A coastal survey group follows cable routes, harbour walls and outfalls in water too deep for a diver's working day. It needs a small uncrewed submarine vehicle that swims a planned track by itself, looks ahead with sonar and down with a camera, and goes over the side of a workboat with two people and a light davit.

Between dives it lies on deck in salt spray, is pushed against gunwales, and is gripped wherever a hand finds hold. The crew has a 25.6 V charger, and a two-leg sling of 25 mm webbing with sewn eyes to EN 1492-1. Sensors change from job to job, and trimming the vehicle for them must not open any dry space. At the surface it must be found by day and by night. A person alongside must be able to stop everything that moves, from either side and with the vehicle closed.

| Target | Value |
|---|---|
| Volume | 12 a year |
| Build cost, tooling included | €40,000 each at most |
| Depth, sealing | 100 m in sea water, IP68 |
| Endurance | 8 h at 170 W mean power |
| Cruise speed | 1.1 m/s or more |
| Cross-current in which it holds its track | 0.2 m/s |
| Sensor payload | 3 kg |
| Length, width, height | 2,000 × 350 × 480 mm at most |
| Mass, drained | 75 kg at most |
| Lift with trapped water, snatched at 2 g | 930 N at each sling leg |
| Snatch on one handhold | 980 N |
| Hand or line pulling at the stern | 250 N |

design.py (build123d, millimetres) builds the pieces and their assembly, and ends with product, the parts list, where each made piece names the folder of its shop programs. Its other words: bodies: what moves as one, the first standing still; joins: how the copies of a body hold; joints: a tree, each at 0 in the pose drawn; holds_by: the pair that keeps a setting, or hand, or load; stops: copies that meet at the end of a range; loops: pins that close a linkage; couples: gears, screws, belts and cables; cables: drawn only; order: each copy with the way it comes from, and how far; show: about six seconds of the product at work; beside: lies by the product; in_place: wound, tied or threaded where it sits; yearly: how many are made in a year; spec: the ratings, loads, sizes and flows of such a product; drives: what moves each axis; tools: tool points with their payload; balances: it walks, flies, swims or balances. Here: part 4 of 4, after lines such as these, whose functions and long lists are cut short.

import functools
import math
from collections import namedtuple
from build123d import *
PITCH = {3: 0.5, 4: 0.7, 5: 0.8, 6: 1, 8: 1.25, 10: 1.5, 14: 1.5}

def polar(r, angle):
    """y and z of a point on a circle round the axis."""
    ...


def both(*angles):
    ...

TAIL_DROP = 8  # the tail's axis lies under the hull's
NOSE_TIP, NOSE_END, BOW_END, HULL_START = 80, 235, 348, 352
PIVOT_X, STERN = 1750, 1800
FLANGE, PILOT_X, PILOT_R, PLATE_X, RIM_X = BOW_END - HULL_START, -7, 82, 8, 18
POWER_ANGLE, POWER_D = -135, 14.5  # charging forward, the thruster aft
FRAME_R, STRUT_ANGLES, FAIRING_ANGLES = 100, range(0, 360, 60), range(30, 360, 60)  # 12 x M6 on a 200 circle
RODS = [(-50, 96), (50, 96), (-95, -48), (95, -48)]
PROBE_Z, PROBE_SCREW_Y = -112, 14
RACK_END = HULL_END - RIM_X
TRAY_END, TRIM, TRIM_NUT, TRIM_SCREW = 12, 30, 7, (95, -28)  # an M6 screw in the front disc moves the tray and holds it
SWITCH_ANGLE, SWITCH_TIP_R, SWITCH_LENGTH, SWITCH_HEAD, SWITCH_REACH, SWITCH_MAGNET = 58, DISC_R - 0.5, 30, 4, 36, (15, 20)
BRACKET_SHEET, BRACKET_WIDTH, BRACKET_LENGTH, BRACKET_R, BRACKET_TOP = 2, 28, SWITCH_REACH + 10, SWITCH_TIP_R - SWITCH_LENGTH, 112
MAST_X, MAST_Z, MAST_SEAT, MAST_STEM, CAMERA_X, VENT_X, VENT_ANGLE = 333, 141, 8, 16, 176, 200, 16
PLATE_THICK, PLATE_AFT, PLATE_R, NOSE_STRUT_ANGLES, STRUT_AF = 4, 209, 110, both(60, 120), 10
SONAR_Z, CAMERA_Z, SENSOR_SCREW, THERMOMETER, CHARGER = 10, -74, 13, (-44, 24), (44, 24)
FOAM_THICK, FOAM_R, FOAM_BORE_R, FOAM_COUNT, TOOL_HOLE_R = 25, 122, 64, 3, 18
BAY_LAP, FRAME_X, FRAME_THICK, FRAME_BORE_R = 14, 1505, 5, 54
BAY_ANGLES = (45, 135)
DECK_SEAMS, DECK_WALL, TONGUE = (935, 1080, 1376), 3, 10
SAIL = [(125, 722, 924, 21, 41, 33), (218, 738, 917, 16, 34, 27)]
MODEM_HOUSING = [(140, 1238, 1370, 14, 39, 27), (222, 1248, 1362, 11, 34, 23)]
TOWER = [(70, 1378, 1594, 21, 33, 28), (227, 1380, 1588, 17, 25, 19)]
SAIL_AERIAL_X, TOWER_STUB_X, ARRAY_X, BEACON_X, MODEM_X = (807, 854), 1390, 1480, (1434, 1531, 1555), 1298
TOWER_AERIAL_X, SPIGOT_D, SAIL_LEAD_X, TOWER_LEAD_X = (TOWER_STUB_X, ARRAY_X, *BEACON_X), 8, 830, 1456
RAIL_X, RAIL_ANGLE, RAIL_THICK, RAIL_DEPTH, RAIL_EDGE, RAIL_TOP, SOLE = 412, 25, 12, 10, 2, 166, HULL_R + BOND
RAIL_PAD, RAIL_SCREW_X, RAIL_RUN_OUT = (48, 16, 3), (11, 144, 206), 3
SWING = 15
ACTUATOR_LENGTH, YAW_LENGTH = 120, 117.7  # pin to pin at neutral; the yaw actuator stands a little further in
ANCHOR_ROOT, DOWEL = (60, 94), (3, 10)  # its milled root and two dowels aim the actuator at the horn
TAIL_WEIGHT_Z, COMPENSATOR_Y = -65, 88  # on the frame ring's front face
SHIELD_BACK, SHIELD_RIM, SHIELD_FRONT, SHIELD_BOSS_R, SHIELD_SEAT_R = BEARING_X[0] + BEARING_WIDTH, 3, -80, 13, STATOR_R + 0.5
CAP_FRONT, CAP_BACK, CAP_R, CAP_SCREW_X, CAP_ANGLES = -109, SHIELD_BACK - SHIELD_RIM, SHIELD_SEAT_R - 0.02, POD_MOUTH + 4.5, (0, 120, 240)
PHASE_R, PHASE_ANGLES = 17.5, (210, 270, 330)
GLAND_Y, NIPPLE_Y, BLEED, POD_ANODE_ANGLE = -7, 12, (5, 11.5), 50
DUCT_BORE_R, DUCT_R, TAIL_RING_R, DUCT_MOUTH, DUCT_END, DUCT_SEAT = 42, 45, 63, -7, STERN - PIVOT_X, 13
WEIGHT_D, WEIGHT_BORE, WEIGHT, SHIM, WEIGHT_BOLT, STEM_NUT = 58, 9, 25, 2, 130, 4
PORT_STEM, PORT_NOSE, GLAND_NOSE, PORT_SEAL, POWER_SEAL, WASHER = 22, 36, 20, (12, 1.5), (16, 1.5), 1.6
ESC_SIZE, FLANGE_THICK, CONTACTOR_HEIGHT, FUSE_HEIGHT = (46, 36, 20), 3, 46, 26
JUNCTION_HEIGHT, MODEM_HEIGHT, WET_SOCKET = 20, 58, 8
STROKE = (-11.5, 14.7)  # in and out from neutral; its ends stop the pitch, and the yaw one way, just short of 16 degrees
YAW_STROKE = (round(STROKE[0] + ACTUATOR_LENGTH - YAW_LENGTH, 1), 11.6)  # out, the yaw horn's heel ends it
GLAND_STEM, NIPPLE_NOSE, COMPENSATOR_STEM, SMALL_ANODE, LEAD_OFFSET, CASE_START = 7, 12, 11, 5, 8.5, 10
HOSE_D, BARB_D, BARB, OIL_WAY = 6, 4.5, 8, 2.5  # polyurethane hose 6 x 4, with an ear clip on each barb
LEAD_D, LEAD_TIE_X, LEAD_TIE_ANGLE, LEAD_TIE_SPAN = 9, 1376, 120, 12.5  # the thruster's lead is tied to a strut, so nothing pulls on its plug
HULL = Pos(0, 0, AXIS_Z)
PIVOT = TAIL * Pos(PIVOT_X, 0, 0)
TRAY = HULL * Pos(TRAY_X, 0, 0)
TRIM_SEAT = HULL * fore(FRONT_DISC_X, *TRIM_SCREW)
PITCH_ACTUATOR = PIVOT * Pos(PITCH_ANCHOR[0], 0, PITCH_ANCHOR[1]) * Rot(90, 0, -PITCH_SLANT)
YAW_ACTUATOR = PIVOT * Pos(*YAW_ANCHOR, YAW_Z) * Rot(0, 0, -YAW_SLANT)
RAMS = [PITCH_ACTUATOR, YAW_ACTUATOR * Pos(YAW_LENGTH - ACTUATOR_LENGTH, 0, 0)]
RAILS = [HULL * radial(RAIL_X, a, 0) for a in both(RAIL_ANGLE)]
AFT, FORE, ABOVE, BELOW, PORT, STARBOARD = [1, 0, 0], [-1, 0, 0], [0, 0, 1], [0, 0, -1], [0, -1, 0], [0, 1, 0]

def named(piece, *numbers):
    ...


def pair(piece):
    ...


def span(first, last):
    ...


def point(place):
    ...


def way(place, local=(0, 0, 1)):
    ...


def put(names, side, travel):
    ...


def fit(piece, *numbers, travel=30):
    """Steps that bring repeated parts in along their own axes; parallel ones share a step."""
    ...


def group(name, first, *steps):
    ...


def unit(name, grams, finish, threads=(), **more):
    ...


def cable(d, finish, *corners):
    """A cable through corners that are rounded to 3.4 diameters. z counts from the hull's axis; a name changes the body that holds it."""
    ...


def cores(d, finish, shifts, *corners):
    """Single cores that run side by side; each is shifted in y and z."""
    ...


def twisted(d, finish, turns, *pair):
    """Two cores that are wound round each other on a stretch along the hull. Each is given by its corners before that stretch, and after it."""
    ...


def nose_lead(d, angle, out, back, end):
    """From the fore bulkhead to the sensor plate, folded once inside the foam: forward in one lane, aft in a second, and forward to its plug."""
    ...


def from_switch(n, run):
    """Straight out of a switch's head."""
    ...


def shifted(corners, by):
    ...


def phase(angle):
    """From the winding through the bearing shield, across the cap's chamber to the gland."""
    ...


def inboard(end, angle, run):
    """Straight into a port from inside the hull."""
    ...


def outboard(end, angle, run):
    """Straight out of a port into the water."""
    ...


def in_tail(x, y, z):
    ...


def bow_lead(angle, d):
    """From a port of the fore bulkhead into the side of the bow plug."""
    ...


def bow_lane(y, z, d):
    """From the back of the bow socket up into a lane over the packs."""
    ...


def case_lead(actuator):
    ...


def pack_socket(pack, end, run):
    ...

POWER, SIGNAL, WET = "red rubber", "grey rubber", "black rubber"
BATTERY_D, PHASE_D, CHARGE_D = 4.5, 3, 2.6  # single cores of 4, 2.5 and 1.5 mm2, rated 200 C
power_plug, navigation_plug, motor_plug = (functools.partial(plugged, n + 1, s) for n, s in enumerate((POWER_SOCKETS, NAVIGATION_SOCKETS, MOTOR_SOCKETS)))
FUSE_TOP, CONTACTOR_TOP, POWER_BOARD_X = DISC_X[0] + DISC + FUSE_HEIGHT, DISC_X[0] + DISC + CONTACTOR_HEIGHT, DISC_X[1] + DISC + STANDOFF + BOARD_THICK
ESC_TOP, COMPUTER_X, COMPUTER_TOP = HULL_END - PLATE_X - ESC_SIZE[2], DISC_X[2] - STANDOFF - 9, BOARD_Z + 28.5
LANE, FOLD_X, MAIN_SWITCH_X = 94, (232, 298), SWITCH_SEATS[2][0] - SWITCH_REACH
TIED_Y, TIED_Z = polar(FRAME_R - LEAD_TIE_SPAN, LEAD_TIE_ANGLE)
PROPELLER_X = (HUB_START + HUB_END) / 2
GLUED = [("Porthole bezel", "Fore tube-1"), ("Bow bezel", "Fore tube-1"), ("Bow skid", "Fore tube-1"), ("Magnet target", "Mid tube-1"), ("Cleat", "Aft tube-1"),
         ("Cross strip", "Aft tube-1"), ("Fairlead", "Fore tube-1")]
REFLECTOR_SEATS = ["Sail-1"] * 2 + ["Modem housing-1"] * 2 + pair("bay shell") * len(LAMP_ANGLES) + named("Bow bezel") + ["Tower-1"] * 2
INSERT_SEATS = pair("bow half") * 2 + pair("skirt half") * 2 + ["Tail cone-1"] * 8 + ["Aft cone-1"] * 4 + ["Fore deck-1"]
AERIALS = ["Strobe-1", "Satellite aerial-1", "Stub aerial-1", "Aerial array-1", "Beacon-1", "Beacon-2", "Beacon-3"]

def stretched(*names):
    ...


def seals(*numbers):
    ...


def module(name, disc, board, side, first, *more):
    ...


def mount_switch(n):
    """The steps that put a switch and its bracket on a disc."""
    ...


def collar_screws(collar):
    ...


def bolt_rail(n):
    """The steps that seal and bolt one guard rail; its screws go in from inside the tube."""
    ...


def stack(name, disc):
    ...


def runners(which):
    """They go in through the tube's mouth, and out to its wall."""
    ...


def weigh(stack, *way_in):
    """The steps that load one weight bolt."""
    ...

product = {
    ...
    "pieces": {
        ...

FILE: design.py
        "Tachometer magnet": {"bought": "MAGNET 6x3"},  # magnetised across its diameter
        "Tachometer sensor": unit("potted magnetic encoder and tachometer 3.3 to 5 V", 1, "black plastic"),
    },
    "bodies": {
        "hull": [],
        "tray": ["Battery tray-1", *named("Tray end", 1, 2), *named("Battery pack", 1, 2), *named("Battery strap", 1, 2), *named("Tray screw"),
                 *named("Strap screw"), *named("Strap nut"), *named("Side pad"), "Middle pad-1"],
        "trim screw": ["Trim screw-1", "Trim nut-1"],
        "gimbal": ["Gimbal ring-1", "Pitch horn-1", "Yaw arm-1", *named("Lever screw", 1, 2, 3, 4), *named("Gimbal pin", 3, 4), *named("Gimbal bush", 1, 2),
                   *named("Shoulder screw", 2, 3), "Small anode-2", "Anode screw-2"],
        "duct": ["Motor carrier-1", "Yaw horn-1", *named("Lever screw", 5, 6), "Motor pod-1", "Bearing shield-1", "Motor cap-1", "Cap seal-1",
                 *named("Cap screw"), *named("Motor screw"), "Motor gland-1", "Power seal-3", "Hose nipple-1", "Bleed screw-1", "Small anode-1",
                 "Anode screw-1", "Motor stator-1", *named("Bearing outer ring", 1, 2), "Wave washer-1", *named("Shaft seal"), "Tachometer sensor-1",
                 "Duct-1", *named("Duct screw"), *named("Gimbal pin", 1, 2), "Shoulder screw-4"],
        "propeller": ["Propeller shaft-1", "Motor rotor-1", *named("Bearing inner ring", 1, 2), "Tachometer magnet-1", "Propeller-1", "Propeller washer-1",
                      "Propeller screw-1"],
        "pitch actuator": ["Actuator case-1"],
        "pitch rod": ["Actuator rod-1"],
        "yaw actuator": ["Actuator case-2"],
        "yaw rod": ["Actuator rod-2"],
    },
    "joins": [
        *([copy, "Fore tube-1", "glue"] for copy in named("Rail pad")),
        *([copy, "Battery tray-1", "press"] for copy in named("Strap nut")),
        *([copy, "Pitch anchor-1", "press"] for copy in named("Anchor dowel")),
        ["Lead tie-1", f"Tail strut-{STRUT_ANGLES.index(LEAD_TIE_ANGLE) + 1}", "tie"],
        *([copy, f"{which} tube-1", "glue"] for which in ("Fore", "Mid", "Aft") for copy in named(f"{which} runner")),
        *([copy, "Battery tray-1", "glue"] for copy in named("Side pad")),
        ["Middle pad-1", "Battery pack-1", "glue"],
        *([copy, tube, "glue"] for piece, tube in GLUED for copy in named(piece)),
        *([copy, "Fore tube-1" if n < 2 else "Aft tube-1", "glue"] for n, copy in enumerate(named("Rubbing strip"))),
        *([copy, seat, "glue"] for copy, seat in zip(named("Reflector") + named("Large reflector"), REFLECTOR_SEATS + named("Porthole bezel"))),
        *([copy, seat, "press"] for copy, seat in zip(named("Insert"), INSERT_SEATS)),  # set with heat
        *([copy, seat, "press"] for copy, seat in zip(named("Gimbal bush"), ("Gimbal ring-1", "Gimbal ring-1", "Fork arm-1", "Fork arm-2"))),
        *([copy, seat, "press"] for copy in named("Foam block", *span(1, FOAM_COUNT)) for seat in named("Nose strut", 1, 2)),
        *([copy, "Propeller shaft-1", "press"] for copy in ("Motor rotor-1", *named("Bearing inner ring", 1, 2))),
        [*pair("nose half"), "glue"],
        *(["Nose tip-1", half, "glue"] for half in pair("nose half")),
        ["Belly panel-1", "Tail cone-1", "glue"],
        ["Motor stator-1", "Motor pod-1", "glue"],
        *([copy, "Motor pod-1", "press"] for copy in named("Shaft seal")),
        ["Tachometer magnet-1", "Propeller shaft-1", "glue"],
        ["Tachometer sensor-1", "Bearing shield-1", "glue"],
    ],
    "joints": [
        {"name": "pitch", "type": "hinge", "on": "hull", "moves": "gimbal", "at": point(PIVOT), "axis": STARBOARD, "range": [-SWING, SWING]},
        {"name": "yaw", "type": "hinge", "on": "gimbal", "moves": "duct", "at": point(PIVOT), "axis": ABOVE, "range": [-SWING, SWING]},
        {"name": "propeller", "type": "hinge", "on": "duct", "moves": "propeller", "at": point(PIVOT * Pos(PROPELLER_X, 0, 0)), "axis": FORE},
        {"name": "trim", "type": "slide", "on": "hull", "moves": "tray", "at": point(TRAY * Pos(0, *RODS[2])), "axis": AFT, "range": [-TRIM, TRIM]},
        {"name": "trim screw", "type": "hinge", "on": "hull", "moves": "trim screw", "at": point(TRIM_SEAT), "axis": AFT,
         "range": [-360 * TRIM / PITCH[6], 360 * TRIM / PITCH[6]], "holds_by": ["Trim spring-1", "Trim screw-1"]},
        # An actuator only rocks on its pin, 6 degrees at most; its loop sets that, so it has no range of its own
        *(joint for axis, on, place, stroke in (("pitch", "hull", PITCH_ACTUATOR, STROKE), ("yaw", "gimbal", YAW_ACTUATOR, YAW_STROKE)) for joint in (
            {"name": f"{axis} actuator pivot", "type": "hinge", "on": on, "moves": f"{axis} actuator", "at": point(place), "axis": way(place)},
            {"name": f"{axis} stroke", "type": "slide", "on": f"{axis} actuator", "moves": f"{axis} rod", "at": point(place * Pos(80, 0, 0)),
             "axis": way(place, (1, 0, 0)), "range": list(stroke)})),
    ],
    "loops": [{"between": [f"{axis} rod", body], "at": point(place * Pos(ACTUATOR_LENGTH, 0, 0)), "axis": way(place)}
              for axis, body, place in zip(("pitch", "yaw"), ("gimbal", "duct"), RAMS)],
    "couples": [{"follows": "trim", "drive": "trim screw", "ratio": -PITCH[6] / 360, "between": ["Tray end-1", "Trim screw-1"]}],
    "stops": [{"joint": "trim", "at": -TRIM, "between": ["Tray end-1", "Trim nut-1"]}, {"joint": "trim", "at": TRIM, "between": ["Tray end-2", "Rack disc-1"]}],
    # 250 N on levers of 49 and 38 mm. At the worst angle they are 33 and 27, and at 100 m the sea takes 50 N; 20 mm/s gives 20 degrees a second on the longest.
    # The propeller gives about 40 N at rest. At 1.3 m/s it draws 13 litres a second through 17000 mm2 of slots and a rounded throat of 3500, on 140 W;
    # with 20 W of logic and the steering that makes 170 W, or 1360 of the packs' 1536 Wh in 8 hours. It makes 1.5 m/s on 2600 rpm.
    "drives": [
        {"joint": "pitch", "by": ["Actuator case-1", "Actuator rod-1"], "rated": 6.5, "peak": 12, "speed": 20},
        {"joint": "yaw", "by": ["Actuator case-2", "Actuator rod-2"], "rated": 5, "peak": 9.5, "speed": 20},
        {"joint": "propeller", "by": ["Motor stator-1", "Motor rotor-1"], "rated": 1, "peak": 2, "speed": 15600},
    ],
    "tools": [{"on": "Sensor plate-1", "at": point(HULL * Pos(PLATE_AFT - PLATE_THICK, 0, -30)), "payload_kg": 3}],
    "balances": True,
    "beside": ["Switch magnet-1"],
    # Rails:
    #   Battery, 25.6 V, 30 A fuse: the two packs in parallel. They are charged at the socket under the nose cap, through a diode and a 10 A fuse.
    #   Drive, 25.6 V, 14.5 A, behind the contactor: thruster controller (13 A, 26 at its limit) and, through a 3 A fuse, the motor board's two bridges (0.75 A each).
    #   Logic, 25.6 V, 0.9 A, through a 3 A fuse and the main switch: power and navigation board, and the contactor coil. It stays inside the hull.
    #   12 V: sonar (0.33 of 0.5 A) and camera (0.5 of 1 A) have a short-proof converter each, on the navigation board.
    #   5 V: each board makes its own. The navigation board's feeds the computer too, 0.9 of 2 A; sail, modem and tower have a short-proof 0.5 A converter each.
    #   The potentiometers (3.3 V) and the tachometer (5 V) are each fed through a resistor and a blocking diode, and read through 22k and a clamp.
    #   Strobe, satellite receiver and beacons go over to their own cells when their 5 V fails. A CAN bus joins the boards.
    # The switches stay as the magnet's north or south pole has set them: a stop under the forward target on each side, the main switch under the aft one.
    # Stop: either stop switch, the main switch or the power board's watchdog opens the contactor, and so cuts all three drives.
    # Thruster: controller, port at 135 aft, gland; the same lead brings the tachometer to J5 of the motor board, whose J6 commands the controller.
    # Actuators: motor board J3 (pitch) and J4 (yaw), ports at 90 and -90 aft; each lead has two motor cores and three for the potentiometer.
    # Sensors: sonar, camera and mast on the computer; pressure J4, temperature J5, sail J6, modem J7 and tower J8 on the navigation board.
    # On the navigation board only the two bus sockets are alike, and they share their pin-out; each other lead fits its own socket alone.
    # Leak probes: J5 and J6 of the power board. What enters by the fore bulkhead passes the bow plug.
    # What the 30 A fuse alone guards is 4 mm2, the phases are 2.5 mm2 (also in the 9 mm wet lead), and the charging circuit is 1.5 mm2.
    # Those cores, and the two of each switch, run singly; every other lead carries its own return.
    "cables": [
        *(cable(3, SIGNAL, *bow_lead(angle, 3)) for angle in (0, 45, -45, -90, 135)),
        *cores(CHARGE_D, POWER, [(y, 0) for y in both(1.9)], *bow_lead(POWER_ANGLE, CHARGE_D)),
        cable(2, SIGNAL, (HULL_START + RIM_X + FLANGE_THICK, 0, PROBE_Z), (381, 0, PROBE_Z), (381, 0, -ESC_SIZE[1] / 2)),
        *cores(CHARGE_D, POWER, [(y, 0) for y in both(1.4)], *bow_lane(-34, 87, 4), (880, -34, 87), (880, -52, 36), (FUSE_TOP, -52, 36)),
        *cores(BATTERY_D, POWER, [(0, z) for z in both(3.2)], "tray", pack_socket(0, 1, 0)[0], pack_socket(1, -1, 0)[0]),
        *cores(BATTERY_D, POWER, [(0, z) for z in both(3.2)], "tray", *pack_socket(1, 1, 30), "hull", (750, -100, 45), (805, -90, -8), (910, -90, -8),
               (910, -45, -8), (FUSE_TOP, -45, -8)),
        # The thruster's feed and return are twisted where they pass the compass; the odd half turn sets the fields of their two ends against each other
        cable(BATTERY_D, POWER, (FUSE_TOP, -40, 1), (903, -40, 1), (903, 39, 1), (CONTACTOR_TOP, 39, 1)),
        *twisted(BATTERY_D, POWER, 4.5,
                 ([(CONTACTOR_TOP, 51, 1), (903, 51, 1), (903, 96, 1), (925, 96, 1)], [(1185, 91, -10), (1205, 91, -10), (1205, 12, -10), (ESC_TOP, 12, -10)]),
                 ([(FUSE_TOP, -45, 1), (908, -45, 1), (908, 91, 1), (925, 91, 1)], [(1185, 96, -10), (1210, 96, -10), (1210, 17, -10), (ESC_TOP, 17, -10)])),
        cable(3, POWER, (FUSE_TOP, -45, 32), (890, -45, 32), (915, -78, 20), (985, -78, 20), *power_plug("J1", 32)[::-1]),
        cable(2, POWER, (FUSE_TOP, -51, 24), (885, -51, 24), (912, -79, 16),
              *shifted([(MAIN_SWITCH_X, -79, 16), (MAIN_SWITCH_X, -44, 0), *from_switch(2, BRACKET_R - SWITCH_HEAD)[::-1]], (1.1, 0, 0))),
        cable(2, POWER, *shifted(from_switch(2, BRACKET_R - SWITCH_HEAD), (-1.1, 0, 0)), *power_plug("J1", MAIN_SWITCH_X - 1.1 - POWER_BOARD_X)[::-1]),
        cable(BATTERY_D, POWER, (CONTACTOR_TOP, 36, 12), (901, 36, 12), (901, -39, 12), (FUSE_TOP, -39, 12)),
        cable(3, POWER, (FUSE_TOP, -44, 12), (906, -44, 12), (906, 78, 10), (1192, 78, 8), *motor_plug("J2", 30)[::-1]),
        cable(3, SIGNAL, (CONTACTOR_TOP, 46, 26), (900, 46, 26), (918, 76, 22), (985, 76, 22), *power_plug("J2", 32)[::-1]),
        *(core for n, y, plug in ((0, -75, "J3"), (1, 75, "J4"))
          for core in cores(1.6, SIGNAL, [(0, z) for z in both(1.25)], *from_switch(n, 9), (920, y, 31), (978, y, 31), *power_plug(plug, 24)[::-1])),
        cable(2, SIGNAL, *bow_lane(-32, 99, 2), (975, -32, 99), *power_plug("J5", 22)[::-1]),
        cable(2, SIGNAL, (RACK_END - FLANGE_THICK, 0, PROBE_Z), (1234, 0, PROBE_Z), (1234, -56, -100), (1234, -80, -30), (1215, -96, -16), (995, -96, -16),
              (995, -14, 62), (985, -14, 47), power_plug("J6", 0)[0]),
        cable(4, SIGNAL, *power_plug("J7", 30), (988, 20, 78), (1015, -40, 66), (1020, -78, 24), (1088, -78, 24), *navigation_plug("J1", 30)[::-1]),
        cable(4, SIGNAL, *navigation_plug("J2", 26), (1100, -20, -30), (1120, -78, -8), (1192, -78, -8), *motor_plug("J1", 30)[::-1]),
        cable(3, SIGNAL, *navigation_plug("J3", 22), (1080, -76, 33), (1022, -76, 33), (1022, -64, 6), (1022, -42, 6)),
        *(cable(3, SIGNAL, *bow_lane(y, LANE, 3), (COMPUTER_X, y, LANE), (COMPUTER_X, y, COMPUTER_TOP)) for y in (-14, 0, 14)),
        cable(3, SIGNAL, *bow_lane(-26, LANE, 3), (1080, -26, LANE), *navigation_plug("J5", 22)[::-1]),
        cable(3, SIGNAL, *bow_lane(26, LANE, 3), (1080, 26, LANE), (1080, 44, 60), *navigation_plug("J4", 22)[::-1]),
        *(cable(3, SIGNAL, *navigation_plug(plug, 36), (1105, y, 80), (1190, y, 80), *inboard(1, angle, 25)) for plug, y, angle in (("J6", -14, 45), ("J7", 4, 0), ("J8", 22, -45))),
        *(cable(4, SIGNAL, *motor_plug(plug, 30), *inboard(1, angle, 25)) for plug, angle in (("J3", 90), ("J4", -90))),
        cable(2, SIGNAL, *motor_plug("J6", 25), (1215, 8, 10), (ESC_TOP, 8, 10)),
        cable(2, SIGNAL, *motor_plug("J5", 22), (1200, -47.5, -47.5), (inboard(1, 135, 0)[1][0], -47.5, -47.5)),
        *cores(PHASE_D, POWER, [(-2.4, 2.2), (0, 0), (2.4, -2.2)], (ESC_TOP, -10, -6), (1212, -10, -6), *inboard(1, 135, 37)),
        # in the water
        cable(3, WET, *outboard(0, 0, 12), (297, 0, 104), (MAST_X, 0, 104), (MAST_X, 0, MAST_Z - MAST_STEM)),
        nose_lead(4, -45, (39, 42), (0, 46), (PLATE_AFT + 6, 0, SONAR_Z)),
        nose_lead(4, 45, (-39, 42), (-16, -8), (PLATE_AFT + 6, 0, CAMERA_Z)),
        nose_lead(3, 135, (-39, -43), (-34, -10), (PLATE_AFT + 10, *THERMOMETER)),
        nose_lead(6.5, POWER_ANGLE, (41, -43), (6, -12), (PLATE_AFT - PLATE_THICK + PORT_STEM, *CHARGER)),
        cable(4, WET, *outboard(1, 45, 15), (1324, -22, 100), (1324, -22, 143.5), (900, -22, 143.5), (875, -17, 162), (775, -17, 162), (775, 17, 162),
              (SAIL_LEAD_X, 0, 162), (SAIL_LEAD_X, 0, SAIL[1][0] - DECK_WALL - JUNCTION_HEIGHT - WET_SOCKET)),
        cable(3, WET, *outboard(1, 0, 10), (1328, 12, 70), (1328, 12, 148), (MODEM_X, 0, 148), (MODEM_X, 0, MODEM_HOUSING[1][0] - DECK_WALL - MODEM_HEIGHT)),
        cable(4, WET, *outboard(1, -45, 15), (1322, 24, 100), (1322, 24, 134), (1420, 0, 128), (1530, 0, 128), (1530, 0, 170), (TOWER_LEAD_X, 0, 170),
              (TOWER_LEAD_X, 0, TOWER[1][0] - DECK_WALL - JUNCTION_HEIGHT - WET_SOCKET)),
        # Behind its tie the thruster's lead makes a free loop in the bay, which gives what the gimbal draws
        cable(LEAD_D, WET, *outboard(1, 135, 18), (LEAD_TIE_X - 20, TIED_Y, TIED_Z - TAIL_DROP), (1475, TIED_Y, TIED_Z - TAIL_DROP), (1475, -66, 32), (1392, -50, 32),
              (1392, -36, -36), (1485, -30, -20), (1540, -34, 10), "duct", in_tail(-165, GLAND_Y, 0), in_tail(CAP_FRONT - GLAND_NOSE, GLAND_Y, 0)),
        # The oil hose arches over the starboard fork arm, and the arch gives what the gimbal draws
        cable(HOSE_D, WET, (FRAME_X + COMPENSATOR_STEM + BARB, COMPENSATOR_Y, -TAIL_DROP), (1560, COMPENSATOR_Y, -TAIL_DROP), (1574, 80, 48), (1576, 16, 48), "duct",
              in_tail(-160, NIPPLE_Y, 0), in_tail(CAP_FRONT - NIPPLE_NOSE, NIPPLE_Y, 0)),
        cable(4, WET, *outboard(1, 90, 20), (1380, -14, 28), (1530, -14, 28), "pitch actuator", *case_lead(PITCH_ACTUATOR)),
        cable(4, WET, *outboard(1, -90, 25), (1390, 48, 60), (1450, 30, -20), (1500, 30, -20), (1540, 42, -2), "yaw actuator", *case_lead(YAW_ACTUATOR)),
        # in the motor pod
        *(cable(PHASE_D, POWER, "duct", *phase(angle)) for angle in PHASE_ANGLES),
        cable(1.6, SIGNAL, "duct", *(in_tail(x, y, 0) for x, y in ((SHIELD_FRONT, -7), (-84, -7), (-90, -11), (CAP_FRONT + GLAND_STEM, -11)))),
    ],
    "order": [
        {"put": ["Bulkhead-2"]},
        seals(11, 12), *fit("Port seal", *span(8, 14)), *fit("Power seal", 2), *fit("Penetrator", *span(5, 9)), *fit("Power penetrator", 2),
        *fit("Blanking plug", 2), *fit("Relief valve"), *fit("Port nut", *span(8, 14)), *fit("Power nut", 2),
        put("Thruster controller-1", FORE, 60), *fit("Leak probe", 2), *fit("Bulkhead screw", *span(7, 12)), *fit("Rack rod"),
        module("motor module", "Rack disc-3", "Motor board-1", AFT, 9), *stack("motor module", 4),
        put("Ballast bar-1", FORE, 870),
        module("navigation module", "Ballast disc-1", "Navigation board-1", AFT, 5, *fit("Standoff", *span(13, 16)), put("Mission computer-1", FORE, 30),
               *fit("Board screw", *span(13, 16)), *mount_switch(3)), *stack("navigation module", 3), *fit("Large washer", 1, 2), *fit("Ballast screw"),
        module("power module", "Rack disc-2", "Power board-1", AFT, 1, *mount_switch(1), *mount_switch(2)), *stack("power module", 2),
        group("switch module", "Rack disc-1", put(["Fuse holder-1", "Contactor-1"], AFT, 30), *fit("Unit screw", 1, 2, 3, 4)), *stack("switch module", 1),
        put(named("Tray rail", 1, 2, 3, 4), FORE, 460),
        group("battery", "Battery tray-1", *fit("Strap nut"), put(named("Tray end", 1, 2), ABOVE, 60), *fit("Tray screw"),
              put("Side pad-1", PORT, 20), put("Side pad-2", STARBOARD, 20), put("Battery pack-1", ABOVE, 80), put("Middle pad-1", AFT, 20),
              put("Battery pack-2", ABOVE, 160), put(named("Battery strap", 1, 2), ABOVE, 140), *fit("Strap screw")),
        put("@battery", FORE, 440),
        group("front disc", "Front disc-1", put(["Bow socket-1", "Trim washer-1"], FORE, 20), *fit("Unit screw", 5, 6), put("Trim spring-1", FORE, 10),
              put("Trim screw-1", FORE, 95), put("Trim nut-1", AFT, 90)),
        *fit("Disc sleeve", *span(17, 20)), put("@front disc", FORE, 70), *fit("Rod washer", 1, 2, 3, 4), *fit("Rod nut", 1, 2, 3, 4),
        # The tubes go over the finished rack. A vacuum of 0.2 bar draws a collar home with 1100 N; with the vent open, levers in its groove take it out.
        group("fore ring", "Joint ring-1", seals(3, 4, 5, 6)), group("aft ring", "Joint ring-2", seals(7, 8, 9, 10)),
        *(group(f"{which.lower()} tube", f"{which} tube-1", *runners(which)) for which in ("Mid", "Aft")),
        group("tubes", "Fore tube-1", *bolt_rail(1), *bolt_rail(2), *runners("Fore"),
              put("@fore ring", AFT, 45), *collar_screws(2), put("@mid tube", AFT, 45), *collar_screws(3),
              put("@aft ring", AFT, 45), *collar_screws(4), put("@aft tube", AFT, 45), *collar_screws(5)),
        put("@tubes", FORE, 900), *collar_screws(6),
        group("fore bulkhead", "Bulkhead-1", seals(1, 2), *fit("Port seal", *span(1, 7)), *fit("Power seal", 1), *fit("Penetrator", *span(1, 4)),
              *fit("Power penetrator", 1), *fit("Blanking plug", 1), *fit("Pressure sensor"), *fit("Vacuum port"), *fit("Port nut", *span(1, 7)),
              *fit("Power nut", 1), put(["Bow plug-1", "Leak probe-1"], AFT, 40), *fit("Bulkhead screw", *span(1, 6)), *fit("Guide pin")),
        put("@fore bulkhead", FORE, 65), *collar_screws(1), *fit("Anode"), *fit("Bonding screw", *span(7, 10)),
        # thruster and gimbal
        group("rotor", "Propeller shaft-1", put("Motor rotor-1", FORE, 60), put("Tachometer magnet-1", FORE, 10),
              put(["Bearing inner ring-1", "Bearing outer ring-1"], FORE, 15), put(["Bearing inner ring-2", "Bearing outer ring-2"], AFT, 70)),
        group("shield", "Bearing shield-1", put("Tachometer sensor-1", FORE, 10)),
        group("cap", "Motor cap-1", stretched("Cap seal-1"), *fit("Power seal", 3), put(["Motor gland-1", "Hose nipple-1", "Bleed screw-1"], FORE, 15)),
        group("carrier", "Motor carrier-1", put("Yaw horn-1", FORE, 20), *fit("Lever screw", 5, 6)),
        group("thruster", "Motor pod-1", put("Wave washer-1", FORE, 90), put("Motor stator-1", FORE, 70), put("@rotor", FORE, 140), put("@shield", FORE, 30),
              put("@cap", FORE, 30), *fit("Cap screw"), *fit("Small anode", 1), *fit("Anode screw", 1), put("Shaft seal-1", AFT, 40),
              put("@carrier", AFT, 90), *fit("Motor screw")),
        group("yaw arm", "Yaw arm-1", *fit("Small anode", 2), *fit("Anode screw", 2)),
        group("starboard fork", "Fork arm-1", *fit("Gimbal bush", 3, travel=10)),
        group("port fork", "Fork arm-2", *fit("Gimbal bush", 4, travel=10)),

        group("frame", "Frame ring-1", stretched("Edge grommet-1"), put("Oil compensator-1", FORE, 25), *fit("Stem nut", 6), *fit("Weight bolt", 3, travel=WEIGHT_BOLT),
              *fit("Stem nut", 9, travel=WEIGHT_BOLT)),
        group("anchor", "Pitch anchor-1", *fit("Anchor dowel", travel=10)),
        group("gimbal", "Gimbal ring-1", *fit("Gimbal bush", 1, 2, travel=10), put("@thruster", FORE, 70), *fit("Gimbal pin", 1, 2),
              put("Pitch horn-1", ABOVE, 30), put("@yaw arm", BELOW, 30), *fit("Lever screw", 1, 2, 3, 4),
              put(["Actuator case-2", "Actuator rod-2"], STARBOARD, 60), *fit("Shoulder screw", 3, 4, travel=18),
              put("@starboard fork", STARBOARD, 20), put("@port fork", PORT, 20), *fit("Gimbal pin", 3, 4),
              put("@frame", FORE, 20), *fit("Fork screw"), {"put": ["@anchor"], "path": [[DOWEL[1], 0, 0], [0, 0, 60]]}, *fit("Frame screw", 1, 2),
              put(["Actuator case-1", "Actuator rod-1"], PORT, 80), *fit("Shoulder screw", 1, 2)),
        # tail
        group("port skirt", "Port skirt half-1", *fit("Insert", 5, 7), *fit("Stub fin", 1), *fit("Post screw", 17, 18, travel=170)), put("@port skirt", AFT, 60),
        group("starboard skirt", "Starboard skirt half-1", *fit("Insert", 6, 8), *fit("Stub fin", 2), *fit("Post screw", 19, 20, travel=170)),
        put("@starboard skirt", AFT, 130),
        *({"put": [f"Large washer-{n}"], "path": [[20, 0, 0], [0, *polar(-15, a)], [110, 0, 0]]} for n, a in enumerate(FAIRING_ANGLES, 9)),
        *fit("Flange screw", *span(7, 12)), *fit("Stud", *span(5, 10)), put(named("Tail strut", *span(1, 6)), AFT, 140),
        put("@gimbal", AFT, 40), *fit("Strut screw", *span(5, 10)), {"put": ["Lead tie-1"], "in_place": "tied"},
        group("cone", "Tail cone-1", put("Belly panel-1", BELOW, 30), *fit("Insert", *span(9, 16)),
              put("Side fin-1", PORT, 20), put("Side fin-2", STARBOARD, 20), *fit("Post screw", 5, 6, 7, 8)),
        put("@cone", AFT, 300), *({"put": [f"Frame screw-{n}"], "path": [[-30, 0, 0], [0, *polar(60, a)]]} for n, a in enumerate(both(*BAY_ANGLES), 3)),
        group("aft cone", "Aft cone-1", *fit("Insert", *span(17, 20))), put("@aft cone", AFT, 130), *fit("Fairing screw", *span(13, 16)),
        put("Dorsal fin-1", ABOVE, 30), put("Keel fin-1", BELOW, 30), *fit("Post screw", 1, 2, 3, 4),
        put("Duct-1", AFT, 60), *fit("Duct screw", travel=45), put("Propeller-1", AFT, 35), put("Propeller washer-1", AFT, 15), put("Propeller screw-1", AFT, 25),
        *weigh(2, [0, 0, -TAIL_WEIGHT_Z], [50, 0, 0], [0, -160, 0]), put("Port bay shell-1", PORT, 140), put("Starboard bay shell-1", STARBOARD, 140), *fit("Fairing screw", *span(5, 12)),
        # nose
        group("port bow", "Port bow half-1", *fit("Insert", 1, 3)), put("@port bow", FORE, 60),
        group("starboard bow", "Starboard bow half-1", *fit("Insert", 2, 4)), put("@starboard bow", FORE, 140),
        put("Bow mast-1", ABOVE, 25), {"put": ["Stem nut-1"], "path": [[0, 0, -25], [-130, 0, 0]]},
        *fit("Large washer", *span(3, 8)), *fit("Flange screw", *span(1, 6)), *fit("Stud", 1, 2, 3, 4), put(named("Nose strut", 1, 2, 3, 4), FORE, 150),
        # The nose leads are plugged into the bulkhead before the foam goes on. Unfolded, they let the sensor plate stand 150 off it for their other plugs.
        *(put(f"Foam block-{n}", FORE, 110) for n in range(FOAM_COUNT, 0, -1)),
        group("sensors", "Sensor plate-1", *fit("Weight bolt", 1, 2, travel=WEIGHT_BOLT), *fit("Stem nut", 7, 8, travel=WEIGHT_BOLT),
              put(["Sonar-1", "Camera-1", "Temperature probe-1", "Charging socket-1"], FORE, WEIGHT_BOLT), *fit("Sensor screw"), *fit("Stem nut", 2), *fit("Port nut", 15)),
        put("@sensors", FORE, 30), *fit("Strut screw", 1, 2, 3, 4), *weigh(0), *weigh(1),
        group("nose", "Port nose half-1", put("Starboard nose half-1", STARBOARD, 20), put("Nose tip-1", FORE, 20)),
        put("@nose", FORE, 130), *fit("Fairing screw", 1, 2, 3, 4),
        # Deck and fittings. The three dorsal leads are plugged into the bulkhead and led up through the skirt before the bay is closed;
        # each is plugged into its unit as the housing comes down, and its slack is stowed under it.
        *(group(name.lower(), name, stretched(f"Aerial seal-{n}")) for n, name in enumerate(AERIALS, 1)),
        group("tower", "Tower-1", put("Beacon controller-1", BELOW, 150), *(put(f"@{name.lower()}", ABOVE, 25) for name in AERIALS[2:])),
        put("@tower", ABOVE, 60), *fit("Post screw", *span(13, 16), travel=50),
        group("fore deck", "Fore deck-1", *fit("Insert", 21)), put("@fore deck", ABOVE, 40),
        group("sail", "Sail-1", put("Satellite receiver-1", BELOW, 100), *(put(f"@{name.lower()}", ABOVE, 25) for name in AERIALS[:2])), put("@sail", ABOVE, 40),
        # The modem housing comes off alone, and bares the top screws of the aft bulkhead and the plug in the sail's lead.
        group("modem", "Modem housing-1", put("Acoustic modem-1", BELOW, 130), put("Modem nut-1", ABOVE, 15)),
        put("@modem", ABOVE, 70), *fit("Post screw", *span(9, 12), travel=50), *fit("Fairing screw", 17),
        put("Band half-1", PORT, 160), put("Band half-2", STARBOARD, 160), *fit("Lifting lug"), *fit("Ring screw"),
        *(step for piece in (*(piece for piece, _ in GLUED), "Rubbing strip", "Reflector", "Large reflector") for step in fit(piece)),
        put("Switch magnet-1", STARBOARD, 60),
    ],
    "show": [
        {"move": {"propeller": 720}, "seconds": 1, "steady": True},
        {"move": {"pitch": SWING, "propeller": 1440}, "seconds": 1, "steady": True},
        {"move": {"pitch": -SWING, "propeller": 2520}, "seconds": 1.5, "steady": True},
        {"move": {"pitch": 0, "yaw": SWING, "propeller": 3240}, "seconds": 1, "steady": True},
        {"move": {"yaw": -SWING, "propeller": 4320}, "seconds": 1.5, "steady": True},
        {"move": {"yaw": 0, "propeller": 5040}, "seconds": 1, "steady": True},
    ],
    "spec": {"grams": 65000, "size": [STERN, None, None], "volts": 25.6, "watts": 170, "run_hours": 8, "ip": 68, "depth_m": 100, "use": "outdoor, wet, salt water",
             "loads": [{"on": "Lifting lug-1", "newtons": 930, "way": ABOVE},
                       {"on": "Guard rail-1", "newtons": 980, "way": ABOVE, "at": point(RAILS[0] * Pos(sum(RAIL_SCREW_X[:2]) / 2, 0, RAIL_TOP - RAIL_DEPTH))},
                       {"on": "Duct-1", "newtons": 250, "way": ABOVE, "at": point(PIVOT * Pos(DUCT_END - 4, 0, -TAIL_RING_R))}]},
}
